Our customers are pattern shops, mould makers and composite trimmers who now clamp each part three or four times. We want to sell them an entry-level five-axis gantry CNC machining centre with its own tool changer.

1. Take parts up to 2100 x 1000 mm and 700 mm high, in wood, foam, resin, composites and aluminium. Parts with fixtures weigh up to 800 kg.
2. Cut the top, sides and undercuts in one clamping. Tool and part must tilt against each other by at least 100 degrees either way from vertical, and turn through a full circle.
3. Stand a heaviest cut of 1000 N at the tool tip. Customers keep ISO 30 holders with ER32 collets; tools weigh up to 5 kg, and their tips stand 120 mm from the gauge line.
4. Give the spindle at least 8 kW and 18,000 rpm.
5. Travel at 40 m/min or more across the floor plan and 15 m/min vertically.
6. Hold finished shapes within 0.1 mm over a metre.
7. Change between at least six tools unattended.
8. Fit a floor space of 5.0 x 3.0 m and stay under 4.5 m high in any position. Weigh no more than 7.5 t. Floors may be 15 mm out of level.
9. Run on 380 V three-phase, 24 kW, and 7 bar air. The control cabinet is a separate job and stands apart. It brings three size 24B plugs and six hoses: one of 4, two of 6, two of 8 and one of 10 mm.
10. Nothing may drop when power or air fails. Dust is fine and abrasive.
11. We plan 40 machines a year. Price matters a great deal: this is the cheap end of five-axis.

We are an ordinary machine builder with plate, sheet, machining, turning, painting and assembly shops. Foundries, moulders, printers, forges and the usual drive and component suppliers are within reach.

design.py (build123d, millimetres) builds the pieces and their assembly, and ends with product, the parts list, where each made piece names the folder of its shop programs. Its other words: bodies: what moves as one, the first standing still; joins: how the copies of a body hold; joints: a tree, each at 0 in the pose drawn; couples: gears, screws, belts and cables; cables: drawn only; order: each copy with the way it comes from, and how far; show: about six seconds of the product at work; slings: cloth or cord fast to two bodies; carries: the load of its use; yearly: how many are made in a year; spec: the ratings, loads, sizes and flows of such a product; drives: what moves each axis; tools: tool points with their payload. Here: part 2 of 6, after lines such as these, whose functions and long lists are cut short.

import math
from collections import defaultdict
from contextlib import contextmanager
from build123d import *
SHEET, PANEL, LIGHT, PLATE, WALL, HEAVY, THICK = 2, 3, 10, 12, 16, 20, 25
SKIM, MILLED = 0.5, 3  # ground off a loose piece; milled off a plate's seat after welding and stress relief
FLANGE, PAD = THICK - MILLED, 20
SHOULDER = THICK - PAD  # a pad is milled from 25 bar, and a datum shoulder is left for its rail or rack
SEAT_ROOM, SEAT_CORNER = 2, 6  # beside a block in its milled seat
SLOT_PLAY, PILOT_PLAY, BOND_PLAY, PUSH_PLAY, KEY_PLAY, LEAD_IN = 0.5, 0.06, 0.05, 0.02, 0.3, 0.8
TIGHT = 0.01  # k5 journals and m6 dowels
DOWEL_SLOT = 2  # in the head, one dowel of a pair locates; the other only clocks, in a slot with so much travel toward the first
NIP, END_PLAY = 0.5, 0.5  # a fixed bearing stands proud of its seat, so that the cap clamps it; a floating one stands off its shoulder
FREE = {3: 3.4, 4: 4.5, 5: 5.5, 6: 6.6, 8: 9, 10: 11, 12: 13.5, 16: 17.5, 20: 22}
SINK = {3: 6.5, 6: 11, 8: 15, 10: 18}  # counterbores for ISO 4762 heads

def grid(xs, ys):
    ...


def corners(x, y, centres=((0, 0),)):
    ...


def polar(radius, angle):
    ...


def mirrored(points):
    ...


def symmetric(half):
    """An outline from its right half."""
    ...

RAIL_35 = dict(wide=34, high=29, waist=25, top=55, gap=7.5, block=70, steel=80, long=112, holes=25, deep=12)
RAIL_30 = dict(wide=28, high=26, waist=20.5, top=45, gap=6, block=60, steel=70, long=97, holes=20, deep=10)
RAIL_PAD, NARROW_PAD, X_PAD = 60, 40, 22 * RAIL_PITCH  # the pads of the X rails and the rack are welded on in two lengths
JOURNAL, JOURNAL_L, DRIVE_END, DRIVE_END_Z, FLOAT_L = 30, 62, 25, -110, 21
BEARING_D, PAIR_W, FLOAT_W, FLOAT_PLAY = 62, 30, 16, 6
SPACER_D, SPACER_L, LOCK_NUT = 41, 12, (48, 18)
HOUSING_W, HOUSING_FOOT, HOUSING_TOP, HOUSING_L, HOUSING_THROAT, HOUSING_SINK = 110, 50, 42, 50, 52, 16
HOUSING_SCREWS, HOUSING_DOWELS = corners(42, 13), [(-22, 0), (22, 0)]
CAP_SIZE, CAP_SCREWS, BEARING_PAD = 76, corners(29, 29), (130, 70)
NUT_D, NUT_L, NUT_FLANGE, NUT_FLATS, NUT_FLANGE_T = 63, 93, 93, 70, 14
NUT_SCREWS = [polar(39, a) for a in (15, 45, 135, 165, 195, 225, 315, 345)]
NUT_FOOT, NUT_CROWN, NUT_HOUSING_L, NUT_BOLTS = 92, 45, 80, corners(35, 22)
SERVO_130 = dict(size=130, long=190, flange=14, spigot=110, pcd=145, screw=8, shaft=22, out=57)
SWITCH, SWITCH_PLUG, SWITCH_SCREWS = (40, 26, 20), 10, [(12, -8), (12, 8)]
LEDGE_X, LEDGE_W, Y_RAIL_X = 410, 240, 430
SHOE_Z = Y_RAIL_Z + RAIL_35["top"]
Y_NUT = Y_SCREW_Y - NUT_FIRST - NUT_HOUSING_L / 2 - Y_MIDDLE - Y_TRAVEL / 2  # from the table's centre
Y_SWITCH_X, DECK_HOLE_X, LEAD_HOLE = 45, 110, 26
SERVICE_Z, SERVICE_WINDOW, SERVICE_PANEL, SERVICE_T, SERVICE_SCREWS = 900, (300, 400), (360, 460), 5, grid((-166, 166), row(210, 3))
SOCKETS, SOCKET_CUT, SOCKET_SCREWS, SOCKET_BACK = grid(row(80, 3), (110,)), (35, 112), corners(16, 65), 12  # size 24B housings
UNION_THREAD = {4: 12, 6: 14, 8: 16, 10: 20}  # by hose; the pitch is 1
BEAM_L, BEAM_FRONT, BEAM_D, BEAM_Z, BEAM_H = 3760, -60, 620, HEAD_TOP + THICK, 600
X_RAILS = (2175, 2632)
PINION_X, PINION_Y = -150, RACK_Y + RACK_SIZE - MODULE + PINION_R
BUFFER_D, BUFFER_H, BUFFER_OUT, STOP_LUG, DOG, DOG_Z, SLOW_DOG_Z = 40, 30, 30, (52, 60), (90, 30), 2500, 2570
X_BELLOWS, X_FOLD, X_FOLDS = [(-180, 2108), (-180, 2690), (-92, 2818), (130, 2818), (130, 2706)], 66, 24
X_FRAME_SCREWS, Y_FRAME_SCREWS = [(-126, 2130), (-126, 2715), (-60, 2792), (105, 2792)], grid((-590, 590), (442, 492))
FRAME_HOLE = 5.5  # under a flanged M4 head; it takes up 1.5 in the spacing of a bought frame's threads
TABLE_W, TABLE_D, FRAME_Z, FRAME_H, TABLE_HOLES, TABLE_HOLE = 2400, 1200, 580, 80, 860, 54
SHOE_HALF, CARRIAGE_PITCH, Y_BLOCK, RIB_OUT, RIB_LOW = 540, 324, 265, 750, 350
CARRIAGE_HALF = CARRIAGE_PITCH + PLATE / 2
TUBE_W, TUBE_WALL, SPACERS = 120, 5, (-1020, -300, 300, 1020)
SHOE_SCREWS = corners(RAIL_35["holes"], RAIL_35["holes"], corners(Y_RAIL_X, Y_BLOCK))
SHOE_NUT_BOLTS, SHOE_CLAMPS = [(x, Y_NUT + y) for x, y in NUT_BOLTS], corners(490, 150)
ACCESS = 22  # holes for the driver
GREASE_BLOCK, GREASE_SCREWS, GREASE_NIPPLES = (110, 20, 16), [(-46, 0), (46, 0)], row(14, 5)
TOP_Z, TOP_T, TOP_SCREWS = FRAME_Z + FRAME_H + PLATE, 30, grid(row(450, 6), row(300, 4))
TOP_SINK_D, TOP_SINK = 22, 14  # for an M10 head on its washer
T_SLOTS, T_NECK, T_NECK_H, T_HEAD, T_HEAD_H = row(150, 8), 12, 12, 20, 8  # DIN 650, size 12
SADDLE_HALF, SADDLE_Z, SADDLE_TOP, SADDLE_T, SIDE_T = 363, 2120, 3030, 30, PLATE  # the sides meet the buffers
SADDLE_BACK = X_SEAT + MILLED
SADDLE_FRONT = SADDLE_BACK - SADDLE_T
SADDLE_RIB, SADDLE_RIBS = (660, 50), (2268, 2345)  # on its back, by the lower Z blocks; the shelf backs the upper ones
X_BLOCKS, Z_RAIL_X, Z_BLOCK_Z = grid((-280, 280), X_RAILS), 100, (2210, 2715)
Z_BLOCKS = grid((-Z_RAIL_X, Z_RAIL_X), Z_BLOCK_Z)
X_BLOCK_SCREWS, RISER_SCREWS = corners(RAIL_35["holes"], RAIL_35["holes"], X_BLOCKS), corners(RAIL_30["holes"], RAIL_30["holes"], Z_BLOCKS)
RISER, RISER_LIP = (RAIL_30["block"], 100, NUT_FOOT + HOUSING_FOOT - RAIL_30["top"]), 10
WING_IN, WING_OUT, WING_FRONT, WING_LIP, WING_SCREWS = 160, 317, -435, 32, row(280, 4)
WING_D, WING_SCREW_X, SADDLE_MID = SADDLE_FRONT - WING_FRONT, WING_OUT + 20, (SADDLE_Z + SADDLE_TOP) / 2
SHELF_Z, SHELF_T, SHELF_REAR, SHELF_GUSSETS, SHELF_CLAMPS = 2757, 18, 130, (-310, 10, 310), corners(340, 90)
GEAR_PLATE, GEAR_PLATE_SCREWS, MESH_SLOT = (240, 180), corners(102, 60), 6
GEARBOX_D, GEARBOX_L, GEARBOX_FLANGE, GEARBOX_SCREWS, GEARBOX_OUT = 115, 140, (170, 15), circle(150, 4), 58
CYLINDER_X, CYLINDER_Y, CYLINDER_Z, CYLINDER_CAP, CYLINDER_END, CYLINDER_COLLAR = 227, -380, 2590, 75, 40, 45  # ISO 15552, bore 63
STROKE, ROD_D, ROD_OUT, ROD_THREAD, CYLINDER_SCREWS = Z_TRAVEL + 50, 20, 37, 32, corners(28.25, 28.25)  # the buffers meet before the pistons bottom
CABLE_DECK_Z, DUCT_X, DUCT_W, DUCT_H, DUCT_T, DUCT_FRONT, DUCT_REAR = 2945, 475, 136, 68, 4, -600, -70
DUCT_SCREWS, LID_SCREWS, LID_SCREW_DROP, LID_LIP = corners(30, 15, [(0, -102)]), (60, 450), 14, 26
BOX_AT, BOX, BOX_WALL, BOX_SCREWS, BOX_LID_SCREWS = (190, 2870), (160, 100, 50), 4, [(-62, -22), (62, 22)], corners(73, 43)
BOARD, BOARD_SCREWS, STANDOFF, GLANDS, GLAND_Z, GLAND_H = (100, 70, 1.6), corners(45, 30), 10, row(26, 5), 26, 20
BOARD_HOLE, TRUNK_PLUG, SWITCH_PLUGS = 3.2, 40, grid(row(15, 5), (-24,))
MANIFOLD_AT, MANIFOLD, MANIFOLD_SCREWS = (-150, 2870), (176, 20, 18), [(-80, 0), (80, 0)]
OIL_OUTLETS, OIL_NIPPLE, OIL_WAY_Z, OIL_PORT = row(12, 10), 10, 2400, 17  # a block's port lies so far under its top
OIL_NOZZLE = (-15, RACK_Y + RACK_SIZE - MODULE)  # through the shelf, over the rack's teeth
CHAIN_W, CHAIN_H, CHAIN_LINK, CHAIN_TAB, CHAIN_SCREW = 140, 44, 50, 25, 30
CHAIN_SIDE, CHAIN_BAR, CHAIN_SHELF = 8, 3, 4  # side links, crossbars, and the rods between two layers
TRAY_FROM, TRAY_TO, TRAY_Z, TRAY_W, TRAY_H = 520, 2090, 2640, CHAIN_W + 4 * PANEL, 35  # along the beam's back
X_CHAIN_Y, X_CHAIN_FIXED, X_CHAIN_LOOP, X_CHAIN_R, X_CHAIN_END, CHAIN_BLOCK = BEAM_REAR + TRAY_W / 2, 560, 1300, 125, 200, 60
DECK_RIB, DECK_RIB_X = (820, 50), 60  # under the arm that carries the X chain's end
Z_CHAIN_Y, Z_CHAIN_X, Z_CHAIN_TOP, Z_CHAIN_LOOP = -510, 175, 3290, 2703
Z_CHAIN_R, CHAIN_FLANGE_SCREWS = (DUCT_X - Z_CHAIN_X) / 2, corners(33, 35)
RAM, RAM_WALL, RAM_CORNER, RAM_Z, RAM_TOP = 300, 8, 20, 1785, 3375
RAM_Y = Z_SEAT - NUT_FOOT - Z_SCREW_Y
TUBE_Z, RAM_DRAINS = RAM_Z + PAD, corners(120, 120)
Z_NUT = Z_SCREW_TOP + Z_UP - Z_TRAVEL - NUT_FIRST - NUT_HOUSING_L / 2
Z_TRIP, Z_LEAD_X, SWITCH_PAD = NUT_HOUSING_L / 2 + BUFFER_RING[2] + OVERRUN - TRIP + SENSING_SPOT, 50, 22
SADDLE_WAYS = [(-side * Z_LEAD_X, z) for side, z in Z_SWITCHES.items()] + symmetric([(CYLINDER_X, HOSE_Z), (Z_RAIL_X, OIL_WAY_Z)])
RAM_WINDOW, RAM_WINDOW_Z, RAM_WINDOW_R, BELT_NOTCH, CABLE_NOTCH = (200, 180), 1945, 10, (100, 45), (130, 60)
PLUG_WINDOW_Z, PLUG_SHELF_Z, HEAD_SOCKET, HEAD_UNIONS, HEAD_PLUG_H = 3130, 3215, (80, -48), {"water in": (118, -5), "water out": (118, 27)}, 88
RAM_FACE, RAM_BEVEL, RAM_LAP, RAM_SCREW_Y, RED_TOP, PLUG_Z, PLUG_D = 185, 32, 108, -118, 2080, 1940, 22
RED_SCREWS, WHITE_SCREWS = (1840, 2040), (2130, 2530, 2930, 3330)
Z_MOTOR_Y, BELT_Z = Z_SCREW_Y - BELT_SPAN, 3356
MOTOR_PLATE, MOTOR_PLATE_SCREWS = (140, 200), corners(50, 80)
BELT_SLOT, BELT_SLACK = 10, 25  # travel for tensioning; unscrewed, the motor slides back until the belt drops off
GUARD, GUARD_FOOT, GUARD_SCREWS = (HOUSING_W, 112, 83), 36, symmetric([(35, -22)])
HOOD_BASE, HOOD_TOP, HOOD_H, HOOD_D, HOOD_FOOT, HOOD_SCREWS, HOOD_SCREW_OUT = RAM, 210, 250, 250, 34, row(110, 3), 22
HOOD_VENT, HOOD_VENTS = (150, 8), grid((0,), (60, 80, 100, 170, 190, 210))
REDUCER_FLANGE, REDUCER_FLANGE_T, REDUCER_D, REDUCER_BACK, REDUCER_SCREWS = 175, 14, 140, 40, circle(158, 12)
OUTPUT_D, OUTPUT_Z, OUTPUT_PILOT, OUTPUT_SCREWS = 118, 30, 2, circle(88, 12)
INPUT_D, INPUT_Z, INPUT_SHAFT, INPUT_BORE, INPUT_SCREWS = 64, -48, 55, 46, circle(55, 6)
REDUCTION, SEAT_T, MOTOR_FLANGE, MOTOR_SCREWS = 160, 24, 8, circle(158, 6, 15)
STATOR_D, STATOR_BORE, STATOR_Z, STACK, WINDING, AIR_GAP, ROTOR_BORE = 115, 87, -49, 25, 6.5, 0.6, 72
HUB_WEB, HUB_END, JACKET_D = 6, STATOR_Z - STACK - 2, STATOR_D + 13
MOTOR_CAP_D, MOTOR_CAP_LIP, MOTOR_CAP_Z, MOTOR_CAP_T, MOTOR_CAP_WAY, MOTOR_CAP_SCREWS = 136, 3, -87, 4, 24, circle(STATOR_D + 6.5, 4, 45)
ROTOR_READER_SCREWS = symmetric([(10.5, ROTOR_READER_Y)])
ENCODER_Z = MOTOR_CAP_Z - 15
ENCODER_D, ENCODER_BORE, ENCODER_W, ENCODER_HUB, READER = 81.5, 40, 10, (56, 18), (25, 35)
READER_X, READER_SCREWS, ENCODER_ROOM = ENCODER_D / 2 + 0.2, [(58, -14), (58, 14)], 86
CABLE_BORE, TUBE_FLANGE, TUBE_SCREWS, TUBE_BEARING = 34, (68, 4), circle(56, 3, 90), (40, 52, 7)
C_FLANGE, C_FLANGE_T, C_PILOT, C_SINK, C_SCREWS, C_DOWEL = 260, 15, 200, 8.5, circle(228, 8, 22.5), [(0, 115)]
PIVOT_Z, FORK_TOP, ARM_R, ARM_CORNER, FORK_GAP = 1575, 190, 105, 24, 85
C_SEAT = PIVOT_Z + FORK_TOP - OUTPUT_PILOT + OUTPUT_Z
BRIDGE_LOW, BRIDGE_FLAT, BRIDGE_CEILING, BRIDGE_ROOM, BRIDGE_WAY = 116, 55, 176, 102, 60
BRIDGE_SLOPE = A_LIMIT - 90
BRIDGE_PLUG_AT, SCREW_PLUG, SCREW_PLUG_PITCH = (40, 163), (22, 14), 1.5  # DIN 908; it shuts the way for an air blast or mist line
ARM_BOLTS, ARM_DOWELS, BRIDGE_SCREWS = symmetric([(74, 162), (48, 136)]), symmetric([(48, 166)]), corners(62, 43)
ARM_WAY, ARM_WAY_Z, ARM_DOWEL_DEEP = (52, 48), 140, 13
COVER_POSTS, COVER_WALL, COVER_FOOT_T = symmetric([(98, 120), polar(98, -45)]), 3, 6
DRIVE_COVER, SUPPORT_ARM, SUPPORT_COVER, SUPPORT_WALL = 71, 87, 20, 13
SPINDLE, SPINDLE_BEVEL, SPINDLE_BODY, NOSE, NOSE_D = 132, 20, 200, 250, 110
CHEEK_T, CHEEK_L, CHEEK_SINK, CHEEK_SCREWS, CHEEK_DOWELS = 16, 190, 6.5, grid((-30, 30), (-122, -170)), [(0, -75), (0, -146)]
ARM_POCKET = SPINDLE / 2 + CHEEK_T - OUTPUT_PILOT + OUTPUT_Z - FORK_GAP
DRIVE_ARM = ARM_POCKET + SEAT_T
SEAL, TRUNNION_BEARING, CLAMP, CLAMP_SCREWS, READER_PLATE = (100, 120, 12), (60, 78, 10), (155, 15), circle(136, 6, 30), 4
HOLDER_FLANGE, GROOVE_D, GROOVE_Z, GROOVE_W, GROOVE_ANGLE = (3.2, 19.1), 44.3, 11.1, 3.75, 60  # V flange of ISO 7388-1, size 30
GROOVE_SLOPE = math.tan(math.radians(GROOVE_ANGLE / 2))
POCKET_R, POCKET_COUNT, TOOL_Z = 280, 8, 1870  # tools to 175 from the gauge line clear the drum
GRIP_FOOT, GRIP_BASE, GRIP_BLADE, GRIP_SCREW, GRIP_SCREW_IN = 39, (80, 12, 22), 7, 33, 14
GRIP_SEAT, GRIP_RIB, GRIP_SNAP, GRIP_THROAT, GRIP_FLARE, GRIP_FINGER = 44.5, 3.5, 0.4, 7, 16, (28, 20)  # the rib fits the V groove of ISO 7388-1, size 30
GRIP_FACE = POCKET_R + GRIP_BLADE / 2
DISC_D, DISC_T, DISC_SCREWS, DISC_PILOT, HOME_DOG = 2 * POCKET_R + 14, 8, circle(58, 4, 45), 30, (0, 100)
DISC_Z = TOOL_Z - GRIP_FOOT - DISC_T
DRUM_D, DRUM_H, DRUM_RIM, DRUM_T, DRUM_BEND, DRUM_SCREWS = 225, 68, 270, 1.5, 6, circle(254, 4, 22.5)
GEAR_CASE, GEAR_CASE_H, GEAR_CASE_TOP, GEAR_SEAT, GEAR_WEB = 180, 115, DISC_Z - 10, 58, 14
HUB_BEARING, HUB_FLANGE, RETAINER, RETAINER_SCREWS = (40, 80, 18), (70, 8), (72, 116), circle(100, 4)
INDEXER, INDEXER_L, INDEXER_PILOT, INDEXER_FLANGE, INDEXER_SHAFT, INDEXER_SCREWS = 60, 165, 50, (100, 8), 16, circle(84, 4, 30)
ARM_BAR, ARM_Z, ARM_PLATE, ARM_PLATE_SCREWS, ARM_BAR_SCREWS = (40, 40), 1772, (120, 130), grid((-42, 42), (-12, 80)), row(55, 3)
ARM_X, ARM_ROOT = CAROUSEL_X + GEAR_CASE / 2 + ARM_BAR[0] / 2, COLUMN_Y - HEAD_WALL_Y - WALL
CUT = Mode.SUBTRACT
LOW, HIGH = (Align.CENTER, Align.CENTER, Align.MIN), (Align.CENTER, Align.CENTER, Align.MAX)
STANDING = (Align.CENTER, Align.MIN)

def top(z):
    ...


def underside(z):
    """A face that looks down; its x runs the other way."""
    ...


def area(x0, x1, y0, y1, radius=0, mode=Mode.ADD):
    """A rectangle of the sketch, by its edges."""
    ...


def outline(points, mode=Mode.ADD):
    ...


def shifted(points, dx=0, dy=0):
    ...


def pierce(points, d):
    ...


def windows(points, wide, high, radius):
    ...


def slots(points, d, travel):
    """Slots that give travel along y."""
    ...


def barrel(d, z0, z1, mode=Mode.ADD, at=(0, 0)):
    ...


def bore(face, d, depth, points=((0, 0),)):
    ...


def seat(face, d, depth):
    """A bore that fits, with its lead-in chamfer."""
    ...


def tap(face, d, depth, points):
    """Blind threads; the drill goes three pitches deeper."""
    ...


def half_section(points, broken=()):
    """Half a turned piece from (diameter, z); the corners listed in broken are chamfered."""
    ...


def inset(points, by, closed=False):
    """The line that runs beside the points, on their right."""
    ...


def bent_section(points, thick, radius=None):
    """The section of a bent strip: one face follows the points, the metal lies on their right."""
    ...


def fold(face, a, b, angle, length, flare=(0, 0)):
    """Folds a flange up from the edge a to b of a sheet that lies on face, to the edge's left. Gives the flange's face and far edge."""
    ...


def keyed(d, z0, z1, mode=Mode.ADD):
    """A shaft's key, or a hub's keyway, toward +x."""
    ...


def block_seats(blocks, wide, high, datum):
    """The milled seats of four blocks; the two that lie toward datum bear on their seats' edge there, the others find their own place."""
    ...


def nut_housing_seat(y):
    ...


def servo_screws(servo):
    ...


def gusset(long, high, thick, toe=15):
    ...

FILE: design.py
def make_chain_tray():
    half = TRAY_W / 2
    with BuildPart() as tray:
        extrude(bent_section([(half, TRAY_H), (half, 0), (-half, 0), (-half, TRAY_H)], PANEL), TRAY_TO - TRAY_FROM)
        bore(Plane.XZ, FREE[6], PANEL, symmetric([(CHAIN_SCREW, X_CHAIN_FIXED - CHAIN_TAB / 2 - TRAY_FROM)]))
    return tray.part


# ======== Ball screw housings, shared by Y and Z

def make_bearing_pad():
    with BuildPart() as pad:
        with BuildSketch():
            Rectangle(*BEARING_PAD)
            pierce(HOUSING_SCREWS, 10)
            pierce(HOUSING_DOWELS, 6)
        extrude(amount=PAD)
    return pad.part


def make_bearing_housing():
    crown = Plane((0, HOUSING_TOP, HOUSING_L / 2), (1, 0, 0), (0, 1, 0))
    foot = Plane((0, -HOUSING_FOOT, HOUSING_L / 2), (1, 0, 0), (0, -1, 0))
    with BuildPart() as housing:
        with BuildSketch() as blank:
            area(-HOUSING_W / 2, HOUSING_W / 2, -HOUSING_FOOT, HOUSING_TOP)
            chamfer(blank.vertices().group_by(Axis.Y)[-1], 2)
        extrude(amount=HOUSING_L)
        Hole(HOUSING_THROAT / 2)
        seat(top(HOUSING_L), BEARING_D, PAIR_W - NIP)  # H7 for two 30 x 62 x 15 screw bearings, or a floating 6206
        tap(top(HOUSING_L), 6, 12, CAP_SCREWS)
        bore(crown, FREE[10], HOUSING_TOP + HOUSING_FOOT, HOUSING_SCREWS)
        bore(crown, SINK[10], HOUSING_SINK, HOUSING_SCREWS)
        bore(foot, 6, 11, HOUSING_DOWELS)
        bore(foot, 5.8, 13, HOUSING_DOWELS)
    return housing.part


def make_bearing_cap():
    with BuildPart() as cap:
        with BuildSketch():
            RectangleRounded(CAP_SIZE, CAP_SIZE, 8)
            pierce([(0, 0)], HOUSING_THROAT)
            pierce(CAP_SCREWS, FREE[6])
        extrude(amount=LIGHT - SKIM)
    return cap.part


def make_bearing_spacer():
    inner = JOURNAL + 0.1
    with BuildPart() as spacer:
        revolve(half_section([(inner, 0), (SPACER_D, 0), (SPACER_D, SPACER_L), (inner, SPACER_L)], [2, 3]), Axis.Z)
    return spacer.part


def make_nut_housing():
    foot = Plane((0, NUT_FOOT, NUT_HOUSING_L / 2), (1, 0, 0), (0, 1, 0))
    with BuildPart() as housing:
        with BuildSketch() as blank:
            area(-HOUSING_W / 2, HOUSING_W / 2, -NUT_CROWN, NUT_FOOT)
            chamfer(blank.vertices().group_by(Axis.Y)[0], 5)
        extrude(amount=NUT_HOUSING_L)
        seat(top(NUT_HOUSING_L), NUT_D, NUT_HOUSING_L)  # DIN 69051 nut for a 40 screw
        tap(top(NUT_HOUSING_L), 8, 18, NUT_SCREWS)
        tap(foot, 12, 24, NUT_BOLTS)
    return housing.part


# ======== Table

def shoe_seats():
    with BuildSketch() as seats:
        block_seats(corners(Y_RAIL_X, Y_BLOCK), RAIL_35["block"], RAIL_35["long"], (-1, 0))
        nut_housing_seat(Y_NUT)
    return seats.sketch


def make_table_shoe():
    with BuildPart() as shoe:
        with BuildSketch():
            Rectangle(2 * SHOE_HALF, 2 * CARRIAGE_HALF)
            pierce(SHOE_SCREWS, FREE[8])
            pierce(SHOE_NUT_BOLTS, FREE[12])
            pierce(SHOE_CLAMPS, FREE[8])  # hold it down for milling
            windows(corners(225, CARRIAGE_PITCH / 2), 220, 200, 40)
        extrude(amount=THICK)
        extrude(shoe_seats(), MILLED, mode=CUT)
    return shoe.part


def make_table_rib():
    half = [(SHOE_HALF, SHOE_Z + FLANGE), (SHOE_HALF, RIB_LOW), (RIB_OUT - 60, RIB_LOW), (RIB_OUT, RIB_LOW + 90), (RIB_OUT, FRAME_Z)]
    with BuildPart() as rib:
        with BuildSketch():
            outline(shifted(symmetric(half), 0, -SHOE_Z))
            pierce(shifted(Y_FRAME_SCREWS, 0, -SHOE_Z), FRAME_HOLE)
        extrude(amount=PLATE)
    return rib.part


def make_table_skirt():
    with BuildPart() as skirt:
        with BuildSketch():
            Rectangle(CARRIAGE_PITCH - PLATE, FRAME_Z - RIB_LOW, align=STANDING)
        extrude(amount=PLATE)
    return skirt.part


def make_grease_skirt():
    with BuildPart() as skirt:
        add(make_table_skirt())
        bore(top(PLATE), 6, PLATE, shifted(GREASE_SCREWS, 0, SHOE_Z - OIL_PORT - RIB_LOW))
        bore(top(PLATE), 9, PLATE, grid(GREASE_NIPPLES, (SHOE_Z - OIL_PORT - RIB_LOW,)))
    return skirt.part


def box_tube(wide, high, wall, corner, length):
    with BuildPart() as tube:
        with BuildSketch():
            RectangleRounded(wide, high, corner)
            RectangleRounded(wide - 2 * wall, high - 2 * wall, corner - wall, mode=CUT)
        extrude(amount=length / 2, both=True)
    return tube.part


def make_table_tube():
    over = [(y - CARRIAGE_PITCH, x) for x, y in SHOE_SCREWS if y > Y_BLOCK]
    with BuildPart() as tube:
        add(box_tube(TUBE_W, FRAME_H, TUBE_WALL, 2 * TUBE_WALL, TABLE_W - 2 * PLATE))
        bore(Plane.XZ.offset(FRAME_H / 2), ACCESS, FRAME_H, over)
    return tube.part


def make_table_spacer():
    with BuildPart() as spacer:
        add(box_tube(FRAME_H, FRAME_H, TUBE_WALL, 2 * TUBE_WALL, CARRIAGE_PITCH - TUBE_W))
        bore(Plane.XZ.offset(FRAME_H / 2), 7, TUBE_WALL)  # vent
    return spacer.part


def make_table_apron():
    with BuildPart() as apron:
        with BuildSketch():
            Rectangle(TABLE_W, FRAME_H)
            pierce(symmetric([(TABLE_HOLES, 0)]), TABLE_HOLE)
        extrude(amount=PLATE)
    return apron.part


def make_table_end():
    with BuildPart() as end:
        Box(TABLE_D - 2 * PLATE, FRAME_H, PLATE, align=LOW)
    return end.part


def make_table_deck():
    with BuildPart() as deck:
        with BuildSketch():
            Rectangle(TABLE_W, TABLE_D)
            pierce(SHOE_SCREWS + SHOE_NUT_BOLTS, ACCESS)
            pierce(TOP_SCREWS, 10)
        extrude(amount=PLATE)
    return deck.part


def make_table_top():
    with BuildPart() as slab:
        with BuildSketch(Plane.YZ):
            Rectangle(TABLE_D, TOP_T, align=STANDING)
            for y in T_SLOTS:  # DIN 650, size 12
                area(y - T_NECK / 2, y + T_NECK / 2, TOP_T - T_NECK_H, TOP_T, mode=CUT)
                area(y - T_HEAD / 2, y + T_HEAD / 2, TOP_T - T_NECK_H - T_HEAD_H, TOP_T - T_NECK_H, mode=CUT)
        extrude(amount=TABLE_W / 2, both=True)
        with Locations(*[(x, y, TOP_T) for x, y in TOP_SCREWS]):
            CounterBoreHole(FREE[10] / 2, TOP_SINK_D / 2, TOP_SINK)
    return slab.part


# ======== Saddle

def x_block_seats():
    with BuildSketch() as seats:
        block_seats(shifted(X_BLOCKS, 0, -SADDLE_Z), RAIL_35["long"], RAIL_35["block"], (0, 1))
    return seats.sketch


def riser_seats():
    with BuildSketch() as seats:
        block_seats(shifted(Z_BLOCKS, -RISER_LIP / 2, -SADDLE_Z), RISER[0] + RISER_LIP, RISER[1], (-1, 0))
        nut_housing_seat(Z_NUT - SADDLE_Z)
    return seats.sketch


def make_saddle_plate():
    def at(points, dx=0, dz=0):
        return shifted(points, dx, dz - SADDLE_Z)

    with BuildPart() as plate:
        with BuildSketch():
            Rectangle(2 * SADDLE_HALF, SADDLE_TOP - SADDLE_Z, align=STANDING)
            pierce(at(X_BLOCK_SCREWS + RISER_SCREWS), FREE[8])
            pierce(at(NUT_BOLTS, 0, Z_NUT), FREE[12])
            pierce(at(SADDLE_WAYS), LEAD_HOLE)
        extrude(amount=SADDLE_T)
        extrude(x_block_seats(), MILLED, mode=CUT)
        extrude(top(SADDLE_T) * riser_seats(), -MILLED, mode=CUT)
        bore(underside(0), SINK[8], MILLED, at(RISER_SCREWS))
        tap(top(SADDLE_T), 6, 14, at(symmetric(grid((WING_SCREW_X,), WING_SCREWS)), 0, SADDLE_MID))
        tap(underside(0), 6, 14, mirrored(at(mirrored(BOX_SCREWS), *BOX_AT) + at(MANIFOLD_SCREWS, *MANIFOLD_AT)))
    return plate.part


def make_saddle_rib():
    with BuildPart() as rib:
        with BuildSketch():
            Rectangle(*SADDLE_RIB, align=STANDING)
            pierce([(MANIFOLD_AT[0] + OIL_OUTLETS[k], OIL_PORT - MILLED) for k in (1, 7)], 8)  # oil lines of the lower X blocks
        extrude(amount=THICK)
    return rib.part


def make_saddle_side():
    outer, inner = inset(X_BELLOWS, -5), BEAM_FRONT - PLATE - 4
    with BuildPart() as side:
        with BuildSketch():
            outline(shifted([(outer[0][0], SADDLE_Z), *outer[1:4], (outer[3][0], SHELF_Z), (inner, SHELF_Z), (inner, SADDLE_Z)], 0, -SADDLE_Z))
            windows([(inner, z - SADDLE_Z) for z in X_RAILS], 76, RAIL_PAD + 16, 5)
            pierce(shifted(X_FRAME_SCREWS, 0, -SADDLE_Z), FRAME_HOLE)
            pierce([(inner - SWITCH[0] / 2 - u, z - SADDLE_Z + v) for u, v in SWITCH_SCREWS for z in (DOG_Z, SLOW_DOG_Z)], 4)
        extrude(amount=SIDE_T)
    return side.part


def gearbox_seat():  # milled with the saddle's block seats, so that the pinion stands square to the rack
    with BuildSketch() as recess:
        with Locations((PINION_X, PINION_Y)):
            RectangleRounded(GEAR_PLATE[0] + 4 * SEAT_ROOM, GEAR_PLATE[1] + MESH_SLOT + 4 * SEAT_ROOM, SEAT_CORNER)
    return recess.sketch


def make_saddle_shelf():
    with BuildPart() as shelf:
        with BuildSketch():
            area(-SADDLE_HALF, SADDLE_HALF, SADDLE_BACK, SHELF_REAR)
            slots([(PINION_X, PINION_Y)], 80, MESH_SLOT)
            pierce(shifted(GEAR_PLATE_SCREWS, PINION_X, PINION_Y), 10)
            pierce([OIL_NOZZLE], 8)
            pierce(SHELF_CLAMPS, FREE[8])  # hold it down for milling
            windows(grid((BOX_AT[0], MANIFOLD_AT[0]), (SADDLE_BACK + GLAND_Z,)), 140, 28, 10)
        extrude(amount=SHELF_T)
        extrude(top(SHELF_T) * gearbox_seat(), -MILLED, mode=CUT)
    return shelf.part


def make_saddle_gusset():
    return gusset(220, 150, PLATE)


def make_cylinder_bracket():
    with BuildPart() as bracket:
        with BuildSketch() as blank:  # it backs the wing cover too
            area(WING_IN + 5 - CYLINDER_X, WING_OUT - SHEET - 1 - CYLINDER_X, WING_FRONT + SHEET + 1 - CYLINDER_Y, SADDLE_FRONT - CYLINDER_Y)
            fillet(blank.vertices().group_by(Axis.Y)[0], 4)
            pierce([(0, 0)], CYLINDER_COLLAR + 1)  # front face of an ISO 15552 cylinder, bore 63
            pierce(CYLINDER_SCREWS, FREE[8])
        extrude(amount=HEAVY)
    return bracket.part


def make_wing_lid():
    with BuildPart() as lid:
        with BuildSketch() as blank:
            area(WING_IN - CYLINDER_X, WING_OUT - SHEET - CYLINDER_X, WING_FRONT + SHEET - CYLINDER_Y, SADDLE_FRONT - CYLINDER_Y)
            fillet(blank.vertices().group_by(Axis.Y)[0], 4)
            windows([(0, 0)], CYLINDER_CAP + 2, CYLINDER_CAP + 2, 5)
        extrude(amount=LIGHT)
    return lid.part


def make_wing_cover():
    with BuildPart() as cover:
        extrude(bent_section([(WING_LIP, 0), (0, 0), (0, -WING_D + SHEET), (WING_IN - WING_OUT + SHEET, -WING_D + SHEET)][::-1], SHEET), (SADDLE_TOP - SADDLE_Z) / 2, both=True)
        bore(Plane.XZ.offset(SHEET), FREE[6], SHEET, grid((WING_SCREW_X - WING_OUT + SHEET,), WING_SCREWS))
    return cover.part


def make_riser():
    with BuildPart() as riser:
        Box(*RISER, align=LOW)
        with Locations((-(RISER[0] + RISER_LIP) / 2, 0)):
            Box(RISER_LIP, RISER[1], RISER[2] + SHOULDER, align=LOW)  # the block's datum
        bore(top(RISER[2]), 10, RISER[2], corners(RAIL_30["holes"], RAIL_30["holes"]))
    return riser.part


def make_switch_pad():
    with BuildPart() as pad:
        Box(SWITCH[0], SWITCH[0], SWITCH_PAD, align=LOW)
        tap(top(SWITCH_PAD), 4, 12, SWITCH_SCREWS)
    return pad.part


def make_gearbox_plate():
    with BuildPart() as plate:
        with BuildSketch():
            RectangleRounded(*GEAR_PLATE, 10)
            slots(GEAR_PLATE_SCREWS, FREE[10] + 1, MESH_SLOT)  # set the pinion's mesh
            pierce(GEARBOX_SCREWS, 8)
        extrude(amount=PLATE)
        seat(top(PLATE), SERVO_130["spigot"], PLATE)
    return plate.part


def make_cable_deck():
    edge, rear = DUCT_X + DUCT_W / 2, X_CHAIN_Y + CHAIN_W / 2 + 5
    with BuildPart() as deck:
        with BuildSketch() as blank:
            outline([(30, SADDLE_BACK), (edge, SADDLE_BACK), (edge, 0), (edge - 80, 80), (X_CHAIN_END, 80), (X_CHAIN_END, rear), (30, rear)])
            fillet(blank.vertices().filter_by_position(Axis.Y, -1, rear + 1), 10)
            pierce(shifted(DUCT_SCREWS, DUCT_X), 6)
        extrude(amount=LIGHT)
    return deck.part


def make_deck_rib():
    return gusset(*DECK_RIB, PLATE)


def make_chain_block():
    with BuildPart() as block:
        Box(CHAIN_TAB, CHAIN_W - 2 * CHAIN_SIDE, CHAIN_BLOCK, align=LOW)
        tap(top(CHAIN_BLOCK), 6, 14, grid((0,), (-CHAIN_SCREW, CHAIN_SCREW)))
    return block.part


def make_cable_duct():
    half = DUCT_W / 2
    with BuildPart() as duct:
        extrude(bent_section([(half, DUCT_H), (half, 0), (-half, 0), (-half, DUCT_H)], DUCT_T), DUCT_REAR - DUCT_FRONT)
        with BuildSketch(Plane.XZ):
            with Locations((0, DUCT_REAR - Z_CHAIN_Y)):
                RectangleRounded(CHAIN_H + 4, CHAIN_W + 10, 6)
        extrude(amount=-DUCT_T, mode=CUT)
        bore(Plane.XZ, FREE[6], DUCT_T, [(x, DUCT_REAR - y) for x, y in DUCT_SCREWS])
        bore(Plane.XZ, 4, DUCT_T, shifted(CHAIN_FLANGE_SCREWS, 0, DUCT_REAR - Z_CHAIN_Y))
        bore(Plane.YZ.offset(half), 4, DUCT_W, grid((DUCT_H - LID_SCREW_DROP,), LID_SCREWS))
    return duct.part


def make_duct_lid():
    half, long = DUCT_W / 2 - SHEET, DUCT_REAR - DUCT_FRONT
    with BuildPart() as lid:
        with BuildSketch():
            area(-half, half, 0, long)
        extrude(amount=SHEET)
        fold(Plane.XY, (half, 0), (half, long - SHEET), 90, LID_LIP - 2 * SHEET)
        fold(Plane.XY, (-half, long - SHEET), (-half, 0), 90, LID_LIP - 2 * SHEET)
        fold(Plane.XY, (half - SHEET, long), (SHEET - half, long), 90, DUCT_H)
        bore(Plane.YZ.offset(DUCT_W), FREE[4], 2 * DUCT_W, grid(LID_SCREWS, (LID_SCREW_DROP + 2 * SHEET,)))
    return lid.part


def make_switch_board():
    with BuildPart() as board:
        Box(*BOARD, align=LOW)
        bore(top(BOARD[2]), BOARD_HOLE, BOARD[2], BOARD_SCREWS)
    return board.part


# ======== Ram

def make_ram_tube():
    high = RAM_TOP - TUBE_Z
    with BuildPart() as tube:
        with Locations((0, 0, high / 2)):
            add(box_tube(RAM, RAM, RAM_WALL, RAM_CORNER, high))
        for face, at, (wide, tall) in (
            (Plane.XZ.offset(RAM / 2), (0, RAM_WINDOW_Z - TUBE_Z), RAM_WINDOW),  # reaches the C encoder
            (Plane.XZ.offset(RAM / 2), (0, PLUG_WINDOW_Z - TUBE_Z), RAM_WINDOW),  # reaches the head's plug
            (Plane.XZ.offset(RAM_WALL - RAM / 2), (0, high), (BELT_NOTCH[0], 2 * BELT_NOTCH[1])),
            (Plane.YZ.offset(RAM / 2), (Z_CHAIN_Y - RAM_Y, high), (CABLE_NOTCH[0], 2 * CABLE_NOTCH[1])),
        ):
            with BuildSketch(face):
                with Locations(at):
                    RectangleRounded(wide, tall, RAM_WINDOW_R)
            extrude(amount=-RAM_WALL, mode=CUT)
        bore(Plane.YZ.offset(RAM / 2), 5, RAM, [(RAM_SCREW_Y, z - TUBE_Z) for z in RED_SCREWS + WHITE_SCREWS])
        bore(Plane.YZ.offset(RAM / 2), 6, RAM_WALL, [(Z_CHAIN_Y - RAM_Y + y, Z_CHAIN_TOP + CHAIN_TAB / 2 - TUBE_Z) for y in (-CHAIN_SCREW, CHAIN_SCREW)])
    return tube.part


def make_ram_flange():
    with BuildPart() as flange:
        with BuildSketch():
            RectangleRounded(RAM, RAM, RAM_CORNER)
            pierce(C_SCREWS, 8)
            pierce(C_DOWEL, 6)
            pierce(RAM_DRAINS, 18)
        extrude(amount=PAD)
        seat(top(PAD), C_PILOT, PAD)
    return flange.part


def make_ram_top():
    with BuildPart() as plate:
        with BuildSketch():
            area(-RAM / 2, RAM / 2, -RAM_FACE, RAM / 2)
            slots([(0, Z_MOTOR_Y + BELT_SLACK / 2)], 80, BELT_SLACK)
            pierce(shifted(GUARD_SCREWS, 0, RAM / 2), 6)
            pierce(shifted(MOTOR_PLATE_SCREWS, 0, Z_MOTOR_Y), 8)
            windows([(96, Z_MOTOR_Y)], 46, 90, 12)
            pierce(grid(HOOD_SCREWS, (HOOD_D - RAM_FACE + HOOD_SCREW_OUT,)), 6)
        extrude(amount=LIGHT)
    return plate.part


def make_plug_shelf():
    with BuildPart() as shelf:
        with BuildSketch():
            area(50, RAM / 2 - RAM_WALL, -126, 50)
            windows([HEAD_SOCKET], *SOCKET_CUT, 3)  # cut-out of a size 24B bulkhead housing
            pierce(shifted(SOCKET_SCREWS, *HEAD_SOCKET), 4)
            pierce(HEAD_UNIONS.values(), UNION_THREAD[8] + 0.5)
        extrude(amount=SERVICE_T)
    return shelf.part


def make_z_motor_plate():
    with BuildPart() as plate:
        with BuildSketch():
            RectangleRounded(*MOTOR_PLATE, 8)
            slots(MOTOR_PLATE_SCREWS, FREE[8] + 1, BELT_SLOT)  # tension the belt
            pierce(servo_screws(SERVO_130), SERVO_130["screw"])
        extrude(amount=LIGHT)
        seat(top(LIGHT), SERVO_130["spigot"], LIGHT)  # spigot of a 130 servo flange
    return plate.part


def make_belt_guard():
    half, long, high = (size - 2 * SHEET for size in (GUARD[0] / 2, *GUARD[1:]))
    with BuildPart() as guard:
        with BuildSketch():
            area(-half, half, -GUARD_FOOT, long)
            pierce(GUARD_SCREWS, FREE[6])
        extrude(amount=SHEET)
        fold(Plane.XY, (half, RAM_WALL), (half, long - SHEET), 90, high)
        fold(Plane.XY, (-half, long - SHEET), (-half, RAM_WALL), 90, high)
        fold(Plane.XY, (half - SHEET, long), (SHEET - half, long), 90, high)
    return guard.part


def make_rod_lug():
    with BuildPart() as lug:
        with BuildSketch() as blank:
            area(RAM / 2 - CYLINDER_X, 20, -38, 38)
            chamfer(blank.vertices().group_by(Axis.X)[-1], 15)
            pierce([(0, 0)], 18)
        extrude(amount=LIGHT)
    return lug.part


def ram_cover(z0, z1, screws, bevelled):
    """A front cover of the ram; its face lies on z = 0, and y runs down from its upper edge."""
    setback = 2 * SHEET * math.tan(math.radians(22.5))
    half, slope = RAM / 2 + SHEET - RAM_BEVEL - setback, math.hypot(RAM_BEVEL, RAM_BEVEL) - 2 * setback
    flare = RAM_BEVEL - 2 * SHEET if bevelled else 0
    high = z1 - z0 - flare
    with BuildPart() as cover:
        with BuildSketch():
            area(-half, half, 0, high + SHEET * bevelled)
        extrude(amount=SHEET)
        for a, b, flares in (((half, 0), (half, high), (0, flare)), ((-half, high), (-half, 0), (flare, 0))):
            fold(*fold(Plane.XY, a, b, 45, slope, flares), 45, RAM_FACE - RAM_BEVEL - RAM_LAP - setback)
        if bevelled:
            fold(Plane.XY, (half - SHEET, high + SHEET), (SHEET - half, high + SHEET), 45, slope - 8, (flare, flare))
        bore(Plane.YZ.offset(RAM), FREE[5], 2 * RAM, [(z1 - z, RAM_FACE + RAM_SCREW_Y) for z in screws])
    return cover.part


def make_ram_cover():
    return ram_cover(RED_TOP + 1, RAM_TOP, WHITE_SCREWS, False)


def make_ram_lower_cover():
    with BuildPart() as cover:
        add(ram_cover(RAM_Z, RED_TOP, RED_SCREWS, True))
        bore(top(SHEET), PLUG_D, SHEET, [(0, RED_TOP - PLUG_Z)])
    return cover.part


def hood_outline():
    return [(-HOOD_BASE / 2, 0), (-HOOD_TOP / 2, HOOD_H), (HOOD_TOP / 2, HOOD_H), (HOOD_BASE / 2, 0)]


def make_hood_wrap():
    with BuildPart() as wrap:
        extrude(bent_section([(x, y or SKIM) for x, y in hood_outline()], SHEET), HOOD_D - 2 * SHEET)
    return wrap.part


def make_hood_front():
    with BuildPart() as front:
        with BuildSketch() as blank:
            outline(hood_outline())
            fillet(blank.vertices().group_by(Axis.Y)[-1], 2 * SHEET)
        extrude(amount=SHEET)
    return front.part

def make_hood_back():
    half = HOOD_BASE / 2 - 5
    with BuildPart() as back:
        add(make_hood_front())
        Box(HOOD_BASE, 4 * SHEET, 2 * SHEET, mode=CUT)
        with BuildSketch():
            with Locations(*HOOD_VENTS):  # the Z motor's heat leaves here
                SlotOverall(*HOOD_VENT)
        extrude(amount=SHEET, mode=CUT)
        fold(Plane.XY, (-half, 2 * SHEET), (half, 2 * SHEET), 90, HOOD_FOOT - SHEET)
        bore(Plane.XZ, FREE[6], SHEET, grid(HOOD_SCREWS, (SHEET + HOOD_SCREW_OUT,)))
    return back.part


# ======== Rotary drives of C and A

def make_c_housing():
    face = C_SEAT - RAM_Z
    mouth, room, pilot = face + C_FLANGE_T, REDUCER_FLANGE + 2, C_PILOT - PILOT_PLAY
    with BuildPart() as housing:
        revolve(half_section([(REDUCER_D, -SEAT_T), (pilot, -SEAT_T), (pilot, face), (C_FLANGE, face), (C_FLANGE, mouth), (room, mouth), (room, 0), (REDUCER_D, 0)], [1, 4, 5, 7]), Axis.Z)
        tap(top(0), 6, 13, REDUCER_SCREWS)
        tap(underside(-SEAT_T), 6, 14, mirrored(MOTOR_SCREWS))
        bore(top(mouth), FREE[8], C_FLANGE_T, C_SCREWS)
        bore(top(mouth), SINK[8], C_SINK, C_SCREWS)
        bore(top(mouth), 6, C_FLANGE_T, C_DOWEL)
    return housing.part


def make_motor_housing():
    flange, floor, end = -SEAT_T - MOTOR_FLANGE, -REDUCER_BACK - 1, STATOR_Z - STACK
    collar, jacket, bond, shoulder = REDUCER_D + 6, JACKET_D, STATOR_D + BOND_PLAY, STATOR_D - 3.6
    outside = [(REDUCER_FLANGE, -SEAT_T), (REDUCER_FLANGE, flange), (collar, flange), (collar, floor - 5), (jacket, floor - 5), (jacket, end)]
    inside = [(bond, end), (bond, STATOR_Z), (shoulder, STATOR_Z), (shoulder, floor), (REDUCER_D, floor), (REDUCER_D, -SEAT_T)]
    with BuildPart() as housing:
        revolve(half_section(outside + inside, [0, 5, 6, 11]), Axis.Z)
        bore(top(-SEAT_T), FREE[6], MOTOR_FLANGE, MOTOR_SCREWS)
        tap(underside(end), 3, 9, MOTOR_CAP_SCREWS)
    return housing.part


def make_rotor_hub():
    start, shoulder, end, bond, room = -REDUCER_BACK - 2, STATOR_Z + 2, HUB_END, ROTOR_BORE - PILOT_PLAY, INPUT_D
    outside = [(ROTOR_BORE + 6, start), (ROTOR_BORE + 6, shoulder), (bond, shoulder), (bond, end)]
    inside = [(room, end), (room, INPUT_Z - HUB_WEB), (INPUT_BORE, INPUT_Z - HUB_WEB), (INPUT_BORE, INPUT_Z), (INPUT_D, INPUT_Z), (INPUT_D, start)]
    with BuildPart() as hub:
        revolve(half_section(outside + inside, [3, 9]), Axis.Z)
        bore(top(INPUT_Z), FREE[4], HUB_WEB, INPUT_SCREWS)
    return hub.part


def motor_end(outer, middle, broken):
    """A cap that is centred on the motor housing and carries the rotor's reader; middle is the profile of its bore, from outside."""
    rim, pilot, room = STATOR_Z - STACK, JACKET_D + PILOT_PLAY, STATOR_D - 3
    skirt = [(room, MOTOR_CAP_Z), (room, rim), (pilot, rim), (pilot, rim + MOTOR_CAP_LIP), (MOTOR_CAP_D, rim + MOTOR_CAP_LIP), (MOTOR_CAP_D, outer)]
    with BuildPart() as cap:
        revolve(half_section(skirt + middle, broken), Axis.Z)
        with Locations((0, MOTOR_CAP_D / 2, MOTOR_CAP_Z)):
            Box(MOTOR_CAP_WAY, 40, 20, align=LOW, mode=CUT)  # the leads leave here
        bore(top(rim), FREE[3], rim - outer, MOTOR_CAP_SCREWS)
        bore(top(MOTOR_CAP_Z), SINK[3], MOTOR_CAP_Z - outer, MOTOR_CAP_SCREWS)
    return cap.part


def make_motor_cap():
    outer = MOTOR_CAP_Z - MOTOR_CAP_T
    with BuildPart() as cap:
        add(motor_end(outer, [(INPUT_BORE, outer), (INPUT_BORE, MOTOR_CAP_Z)], [3, 5]))
        bore(top(MOTOR_CAP_Z), 3, MOTOR_CAP_T, ROTOR_READER_SCREWS)
    return cap.part


def make_encoder_plate():
    bond, face, throat = TUBE_BEARING[1] + BOND_PLAY, ENCODER_Z + 1, TUBE_BEARING[1] - 4
    steps = [(ENCODER_ROOM, ENCODER_Z, face), (bond, face, face + TUBE_BEARING[2]), (throat, face + TUBE_BEARING[2], MOTOR_CAP_Z)]  # 61808 bearing
    with BuildPart() as plate:
        add(motor_end(ENCODER_Z, [(d, z) for d, *ends in steps for z in ends], [3, 5, 8]))
        tap(top(MOTOR_CAP_Z), 3, 6, ROTOR_READER_SCREWS)
        tap(underside(ENCODER_Z), 3, 6, READER_SCREWS)
    return plate.part


def make_cable_tube():
    long, outer = C_SEAT - ENCODER_Z + ENCODER_HUB[1] + 2 - PIVOT_Z - BRIDGE_CEILING, ENCODER_BORE - PUSH_PLAY
    rim, thick = TUBE_FLANGE
    with BuildPart() as tube:
        revolve(half_section([(CABLE_BORE, -thick), (rim, -thick), (rim, 0), (outer, 0), (outer, long), (CABLE_BORE, long)], [0, 4]), Axis.Z)
        bore(top(0), FREE[4], thick, TUBE_SCREWS)
    return tube.part


def make_trunnion():
    """z runs outward from the support arm's inner face. It floats in its bearing: the reducer's crossed rollers locate the A axis."""
    start, ring = ARM_POCKET - OUTPUT_Z, SEAT_T + CLAMP[1] + READER_PLATE
    land, journal, end = SEAL[2] - 1, SEAT_T - TRUNNION_BEARING[2] - END_PLAY, ring + ENCODER_HUB[1]
    steps = [(OUTPUT_D - PILOT_PLAY, start, -1), (SEAL[0], -1, land), (TRUNNION_BEARING[0] + 6, land, journal), (TRUNNION_BEARING[0] - PUSH_PLAY, journal, ring), (ENCODER_BORE - PUSH_PLAY, ring, end)]
    with BuildPart() as trunnion:
        revolve(half_section([(CABLE_BORE, start), *[(d, z) for d, *ends in steps for z in ends], (CABLE_BORE, end)], [0, 1, 4, 8, 10, 11]), Axis.Z)
        bore(top(land), 6, land - start, OUTPUT_SCREWS)
    return trunnion.part


def make_reader_plate():
    with BuildPart() as plate:
        with BuildSketch():
            Circle(CLAMP[0] / 2)
            pierce([(0, 0)], ENCODER_ROOM)
            pierce(CLAMP_SCREWS, FREE[6])
            pierce(READER_SCREWS, 3)
        extrude(amount=READER_PLATE)
    return plate.part


# ======== Fork head

def make_fork_bridge():
    eave = BRIDGE_LOW + (ARM_R - BRIDGE_FLAT) * math.tan(math.radians(BRIDGE_SLOPE))
    with BuildPart() as bridge:
        with BuildSketch(Plane.YZ):
            outline(symmetric([(BRIDGE_FLAT, BRIDGE_LOW), (ARM_R, eave), (ARM_R, FORK_TOP)]))  # the slopes clear the raised spindle
        extrude(amount=FORK_GAP, both=True)
        with BuildSketch(top(BRIDGE_LOW)):  # cable way
            Circle(BRIDGE_ROOM / 2)
            Rectangle(2 * FORK_GAP, BRIDGE_WAY)
        extrude(amount=BRIDGE_CEILING - BRIDGE_LOW, mode=CUT)
        seat(top(FORK_TOP), OUTPUT_D, OUTPUT_PILOT)
        bore(top(FORK_TOP), FREE[6], FORK_TOP - BRIDGE_CEILING, OUTPUT_SCREWS)
        bore(top(FORK_TOP), 4, FORK_TOP - BRIDGE_CEILING, TUBE_SCREWS)
        bore(top(FORK_TOP), ENCODER_BORE, FORK_TOP - BRIDGE_CEILING)
        tap(underside(BRIDGE_LOW), 4, 10, BRIDGE_SCREWS)
        bore(Plane.XZ.offset(ARM_R), SCREW_PLUG[0], SCREW_PLUG[1] + 3, [BRIDGE_PLUG_AT])
        bore(Plane.XZ.offset(ARM_R), SCREW_PLUG[0] - SCREW_PLUG_PITCH, ARM_R, [BRIDGE_PLUG_AT])
        for side in (-1, 1):
            end = Plane((side * FORK_GAP, 0, 0), (0, side, 0), (side, 0, 0))
            tap(end, 10, 24, ARM_BOLTS)
            bore(end, 8, ARM_DOWEL_DEEP, ARM_DOWELS)
    return bridge.part


def make_bridge_cover():
    with BuildPart() as cover:
        with BuildSketch():
            RectangleRounded(2 * FORK_GAP - 2, 2 * BRIDGE_FLAT - 2, 4)
            pierce(BRIDGE_SCREWS, FREE[4])
        extrude(amount=SHEET)
    return cover.part


def arm_outline(inward=0):
    with BuildSketch() as shape:
        area(inward - ARM_R, ARM_R - inward, 0, FORK_TOP - inward)
        fillet(shape.vertices().group_by(Axis.Y)[-1], ARM_CORNER - inward)
        Circle(ARM_R - inward)
    return shape.sketch


def arm_way():  # for the cables
    with BuildSketch() as way:
        with Locations((0, ARM_WAY_Z)):
            RectangleRounded(*ARM_WAY, 12)
    return way.sketch


def arm_slot(hand):  # for the rear dowel
    with BuildSketch() as slot:
        with Locations(ARM_DOWELS[hand < 0]):
            SlotCenterToCenter(DOWEL_SLOT, 8)
    return slot.sketch


def arm_blank(thick, hand):
    front = [ARM_DOWELS[hand < 0]]  # as seen on the inner face
    with BuildPart() as arm:
        extrude(arm_outline(), thick)
        extrude(arm_way(), thick, mode=CUT)
        bore(top(thick), FREE[10], thick, ARM_BOLTS)
        bore(underside(0), 8, ARM_DOWEL_DEEP, front)
        bore(underside(0), 7.8, ARM_DOWEL_DEEP + 2, front)
        extrude(arm_slot(hand), ARM_DOWEL_DEEP, mode=CUT)
        tap(top(thick), 4, 12, COVER_POSTS)
    return arm.part


def make_drive_arm():
    with BuildPart() as arm:
        add(arm_blank(DRIVE_ARM, SIDES["left"]))
        seat(underside(0), REDUCER_FLANGE + 2, ARM_POCKET)
        seat(underside(ARM_POCKET), REDUCER_D, SEAT_T)  # size 40 strain wave unit
        tap(underside(ARM_POCKET), 6, 13, REDUCER_SCREWS)
        tap(top(DRIVE_ARM), 6, 14, mirrored(MOTOR_SCREWS))
    return arm.part


def make_support_arm():
    with BuildPart() as arm:
        add(arm_blank(SUPPORT_ARM, SIDES["right"]))
        extrude(top(SEAT_T) * arm_outline(SUPPORT_WALL), SUPPORT_ARM, mode=CUT)
        Hole(TRUNNION_BEARING[1] / 2 - 3)
        seat(underside(0), *SEAL[1:])  # DIN 3760 seal 100 x 120 x 12
        seat(top(SEAT_T), *TRUNNION_BEARING[1:])  # 61812 bearing
        bore(top(SEAT_T), 6, SEAT_T, CLAMP_SCREWS)
    return arm.part


def head_cover(deep, blend):
    with BuildPart() as cover:
        extrude(arm_outline(), deep)
        fillet(cover.faces().sort_by(Axis.Z)[-1].edges(), blend)
        with BuildPart(mode=CUT) as room:
            extrude(arm_outline(COVER_WALL), deep - COVER_WALL)
            fillet(room.faces().sort_by(Axis.Z)[-1].edges(), blend - COVER_WALL)
            bore(top(deep), 13, deep, COVER_POSTS)  # leaves the screw posts standing
        bore(top(deep), FREE[4], deep, COVER_POSTS)
        bore(top(deep), 8.5, deep - COVER_FOOT_T, COVER_POSTS)
    return cover.part


def make_drive_cover():
    return head_cover(DRIVE_COVER, 20)


def make_support_cover():
    return head_cover(SUPPORT_COVER, 12)


def cheek_slot():  # for the upper dowel
    with BuildSketch() as slot:
        with Locations(CHEEK_DOWELS[0]):
            SlotCenterToCenter(DOWEL_SLOT, 8, rotation=90)
    return slot.sketch


def make_spindle_cheek():
    half, flat = SPINDLE / 2, SPINDLE / 2 - SPINDLE_BEVEL
    with BuildPart() as cheek:
        with BuildSketch() as blank:
            outline(symmetric([(flat, -CHEEK_L), (flat, -110), (half, -50), (half, 0)]))
            fillet(blank.vertices().filter_by_position(Axis.Y, -CHEEK_L - 1, -1), 14)
            Circle(half)
            pierce([(0, 0)], CABLE_BORE + 2)
            pierce(OUTPUT_SCREWS, FREE[6])
            pierce(CHEEK_SCREWS, FREE[8])
            pierce(CHEEK_DOWELS[1:], 8)
        extrude(amount=CHEEK_T)
        extrude(cheek_slot(), CHEEK_T, mode=CUT)
        seat(top(CHEEK_T), OUTPUT_D, OUTPUT_PILOT)
        bore(underside(0), SINK[6], CHEEK_SINK, OUTPUT_SCREWS)
        bore(top(CHEEK_T), SINK[8], C_SINK, CHEEK_SCREWS)
    return cheek.part


# ======== Tool carousel

def make_carousel_arm():
    long = ARM_ROOT - RAM_Y
    with BuildPart() as arm:
        with BuildSketch():
            area(-GEAR_CASE / 2 + 10, long, -ARM_BAR[1] / 2, ARM_BAR[1] / 2)
            pierce(grid(ARM_BAR_SCREWS, (0,)), FREE[10])
        extrude(amount=ARM_BAR[0])
    return arm.part


def make_carousel_arm_plate():
    with BuildPart() as plate:
        with BuildSketch():
            area(-ARM_PLATE[0] / 2, ARM_PLATE[0] / 2, -35, ARM_PLATE[1] - 35, 6)
            pierce(ARM_PLATE_SCREWS, FREE[10])
        extrude(amount=WALL)
    return plate.part


def make_carousel_housing():
    side = Plane((GEAR_CASE / 2, 0, ARM_Z - GEAR_CASE_TOP), (0, 1, 0), (1, 0, 0))
    back = Plane((0, GEAR_CASE / 2, -SWITCH[0] / 2), (0, 0, -1), (0, 1, 0))
    with BuildPart() as housing:
        with BuildSketch():
            RectangleRounded(GEAR_CASE, GEAR_CASE, 10)
        extrude(amount=-GEAR_CASE_H)
        seat(top(0), HUB_BEARING[1], 2 * HUB_BEARING[2])  # two 6208 bearings
        bore(top(0), RETAINER[0], GEAR_SEAT - GEAR_WEB)
        Hole(INDEXER_PILOT / 2)
        bore(underside(-GEAR_CASE_H), INDEXER_FLANGE[0] + 20, GEAR_CASE_H - GEAR_SEAT)
        tap(top(0), 5, 10, RETAINER_SCREWS)
        tap(underside(-GEAR_SEAT), 6, 14, mirrored(INDEXER_SCREWS))
        tap(side, 10, 22, grid(ARM_BAR_SCREWS, (0,)))
        tap(back, 4, 12, SWITCH_SCREWS)
    return housing.part


def make_carousel_hub():
    journal, stack, face = HUB_BEARING[0] + TIGHT, -2 * HUB_BEARING[2], DISC_Z - GEAR_CASE_TOP
    under = face - HUB_FLANGE[1]
    steps = [(journal, stack - 7, 0), (journal + 10, 0, under), (HUB_FLANGE[0], under, face), (DISC_PILOT - 0.2, face, face + 6)]
    with BuildPart() as hub:
        revolve(half_section([(INDEXER_SHAFT, stack - 7), *[(d, z) for d, *ends in steps for z in ends], (INDEXER_SHAFT, face + 6)], [0, 1, 8]), Axis.Z)
        revolve(half_section([(37.5, stack), (journal, stack), (journal, stack - 1.85), (37.5, stack - 1.85)]), Axis.Z, mode=CUT)  # DIN 471 groove
        keyed(INDEXER_SHAFT, stack - 7, face + 6, CUT)
        bore(top(face), 6, HUB_FLANGE[1], DISC_SCREWS)
    return hub.part


def make_bearing_retainer():
    with BuildPart() as retainer:
        with BuildSketch():
            Circle(RETAINER[1] / 2)
            pierce([(0, 0)], RETAINER[0])
            pierce(RETAINER_SCREWS, FREE[5])
        extrude(amount=PANEL)
    return retainer.part


def make_carousel_disc():
    with BuildPart() as disc:
        with BuildSketch():
            Circle(DISC_D / 2)
            with PolarLocations(DISC_D / 2 + 10, POCKET_COUNT, start_angle=180 / POCKET_COUNT):
                Circle(50, mode=CUT)
            with PolarLocations(GRIP_FACE - GRIP_SCREW_IN, POCKET_COUNT):
                pierce([(0, -GRIP_SCREW), (0, GRIP_SCREW)], 5)
            pierce([(0, 0)], DISC_PILOT)
            pierce(DISC_SCREWS, FREE[6])
            pierce(DRUM_SCREWS, 4)
            pierce([HOME_DOG], 6)
        extrude(amount=DISC_T)
    return disc.part


def make_carousel_drum():
    with BuildPart() as drum:
        revolve(Plane.XZ * bent_section([(0, 0), (DRUM_D / 2 - DRUM_T, 0), (DRUM_D / 2 - DRUM_T, DRUM_H), (DRUM_RIM / 2, DRUM_H)], DRUM_T, DRUM_BEND), Axis.Z)
        bore(top(DRUM_H), FREE[4], DRUM_T, [(x, -y) for x, y in DRUM_SCREWS])
    return drum.part


def gripper_mouth():
    """The crest of the rib: seat, throat and the flare that leads the holder in."""
    throat = GROOVE_D / 2 - GRIP_SNAP
    with BuildSketch() as mouth:
        Circle(GRIP_SEAT / 2)
        outline(symmetric([(throat, 0), (throat, GRIP_THROAT), *shifted([polar(25, 90 - GRIP_FLARE)], throat, GRIP_THROAT)]))
    return mouth.sketch


def beside_rib(crest, start):
    """The section of the room between start and a 60 degree rib."""
    flank = (GRIP_BLADE - GRIP_RIB) / 2
    root = crest + flank / GROOVE_SLOPE
    with BuildSketch(Plane.XZ) as room:
        outline([(start, 0), (root, 0), (crest, flank), (crest, flank + GRIP_RIB), (root, GRIP_BLADE), (start, GRIP_BLADE)])
    return room.sketch


def make_tool_gripper():
    wide, high, deep = GRIP_BASE
    throat = Pos(GROOVE_D / 2 - GRIP_SNAP, GRIP_THROAT)
    with BuildPart() as gripper:
        with BuildSketch() as blade:
            outline(symmetric([(wide / 2, -GRIP_FOOT), (wide / 2, high - GRIP_FOOT), (GRIP_FINGER[0], -18), GRIP_FINGER]))
            fillet(blade.vertices().group_by(Axis.Y)[2], 6)
        extrude(amount=GRIP_BLADE)
        extrude(gripper_mouth(), GRIP_BLADE, mode=CUT)
        revolve(beside_rib(GRIP_SEAT / 2, 0), Axis.Z, mode=CUT)
        with BuildPart(mode=CUT):  # the fingers snap over the holder's groove
            extrude(throat * beside_rib(0, -10), GRIP_THROAT, both=True)
            extrude(throat * Rot(0, 0, -GRIP_FLARE) * beside_rib(0, -10), 15, both=True)
            mirror(about=Plane.YZ)
        with BuildSketch():
            area(-wide / 2, wide / 2, -GRIP_FOOT, high - GRIP_FOOT)
        extrude(amount=deep)
        bore(Plane.XZ.offset(GRIP_FOOT), FREE[5], high, symmetric([(GRIP_SCREW, GRIP_SCREW_IN)]))
    return gripper.part


# ======== Standard parts

CAP_HEADS = {3: (5.5, 2.5), 4: (7, 3), 5: (8.5, 4), 6: (10, 5), 8: (13, 6), 10: (16, 8), 12: (18, 10), 20: (30, 17)}  # ISO 4762: head, socket
BUTTON_HEADS = {4: (7.6, 2.2, 2.5), 5: (9.5, 2.75, 3), 6: (10.5, 3.3, 4), 8: (14, 4.4, 5)}  # ISO 7380: head, height, socket
FLANGED_HEADS = {4: (9.4, 0.8)}  # ISO 7380-2: the flange and its thickness
WASHERS = {8: (8.4, 16, 1.6), 10: (10.5, 20, 2)}  # ISO 7089, 300 HV


def hexagon(flats, z0, z1, mode=Mode.ADD):
    with BuildSketch(top(z0)) as shape:
        RegularPolygon(flats / 2, 6, major_radius=False)
    extrude(shape.sketch, z1 - z0, mode=mode)


def make_cap_screw(d, length):
    head, socket = CAP_HEADS[d]
    with BuildPart() as screw:
        barrel(d, -length, 0)
        barrel(head, 0, d)
        hexagon(socket, 0.45 * d, d, CUT)
    return screw.part


def make_button_screw(d, length):
    head, high, socket = BUTTON_HEADS[d]
    with BuildPart() as screw:
        barrel(d, -length, 0)
        Cone(head / 2, 0.3 * head, high, align=LOW)
        hexagon(socket, 0.3 * high, high, CUT)
    return screw.part


def make_flanged_screw(d, length):
    flange, thick = FLANGED_HEADS[d]
    with BuildPart() as screw:
        add(make_button_screw(d, length))
        add(make_ring(d, flange, thick))
    return screw.part


def make_hex_bolt(d, length):
    with BuildPart() as bolt:
        barrel(d, -length, 0)
        hexagon(1.5 * d, 0, 0.625 * d)
    return bolt.part


def make_set_screw(d, length):
    with BuildPart() as screw:
        barrel(d, -length, 0)
        hexagon(d / 2, -d / 2, 0, CUT)
    return screw.part


def make_screw_plug():
    d, long = SCREW_PLUG
    with BuildPart() as plug:
        barrel(d, -long, 0)
        barrel(d + 5, 0, 4)
        hexagon(10, -3.5, 4, CUT)
    return plug.part


def make_nut(d, flats, high):
    with BuildPart() as nut:
        hexagon(flats, 0, high)
        Hole(d / 2)
    return nut.part


def make_rod_nut():
    with BuildPart() as nut:
        hexagon(24, 0, 14.8)
        with Locations((0, 0, 14.8)):
            Cone(11.3, 9.6, 4.8, align=LOW)  # holds the nylon ring
        Hole(16 / 2)
    return nut.part


def make_dowel(d, length):
    with BuildPart() as dowel:
        barrel(d + TIGHT, 0, length)
        chamfer(dowel.edges().filter_by(GeomType.CIRCLE), d / 10)
    return dowel.part


def make_standoff(d, flats, length, stud):
    with BuildPart() as post:
        hexagon(flats, 0, length)
        barrel(d, -stud, 0)
        barrel(d, length - 2 * d, length, CUT)
    return post.part


def make_ring(inner, outer, wide):
    with BuildPart() as ring:
        barrel(outer, 0, wide)
        Hole(inner / 2)
    return ring.part


def ball_track(d, outside, wide, play=0):
    """The balls of a bearing, drawn as one ring."""
    with Locations((0, 0, wide / 2)):
        Torus((d + outside) / 4, (outside - d) / 8 + play, mode=CUT if play else Mode.ADD)


def make_inner_ring(d, outside, wide):
    shoulder = d + 0.4 * (outside - d)
    with BuildPart() as ring:
        revolve(half_section([(d, 0), (shoulder, 0), (shoulder, wide), (d, wide)], [0, 3]), Axis.Z)
        ball_track(d, outside, wide)
    return ring.part


def make_outer_ring(d, outside, wide):
    shoulder = d + 0.44 * (outside - d)
    with BuildPart() as ring:
        revolve(half_section([(shoulder, 0), (outside, 0), (outside, wide), (shoulder, wide)], [1, 2]), Axis.Z)
        ball_track(d, outside, wide, 0.04)
    return ring.part
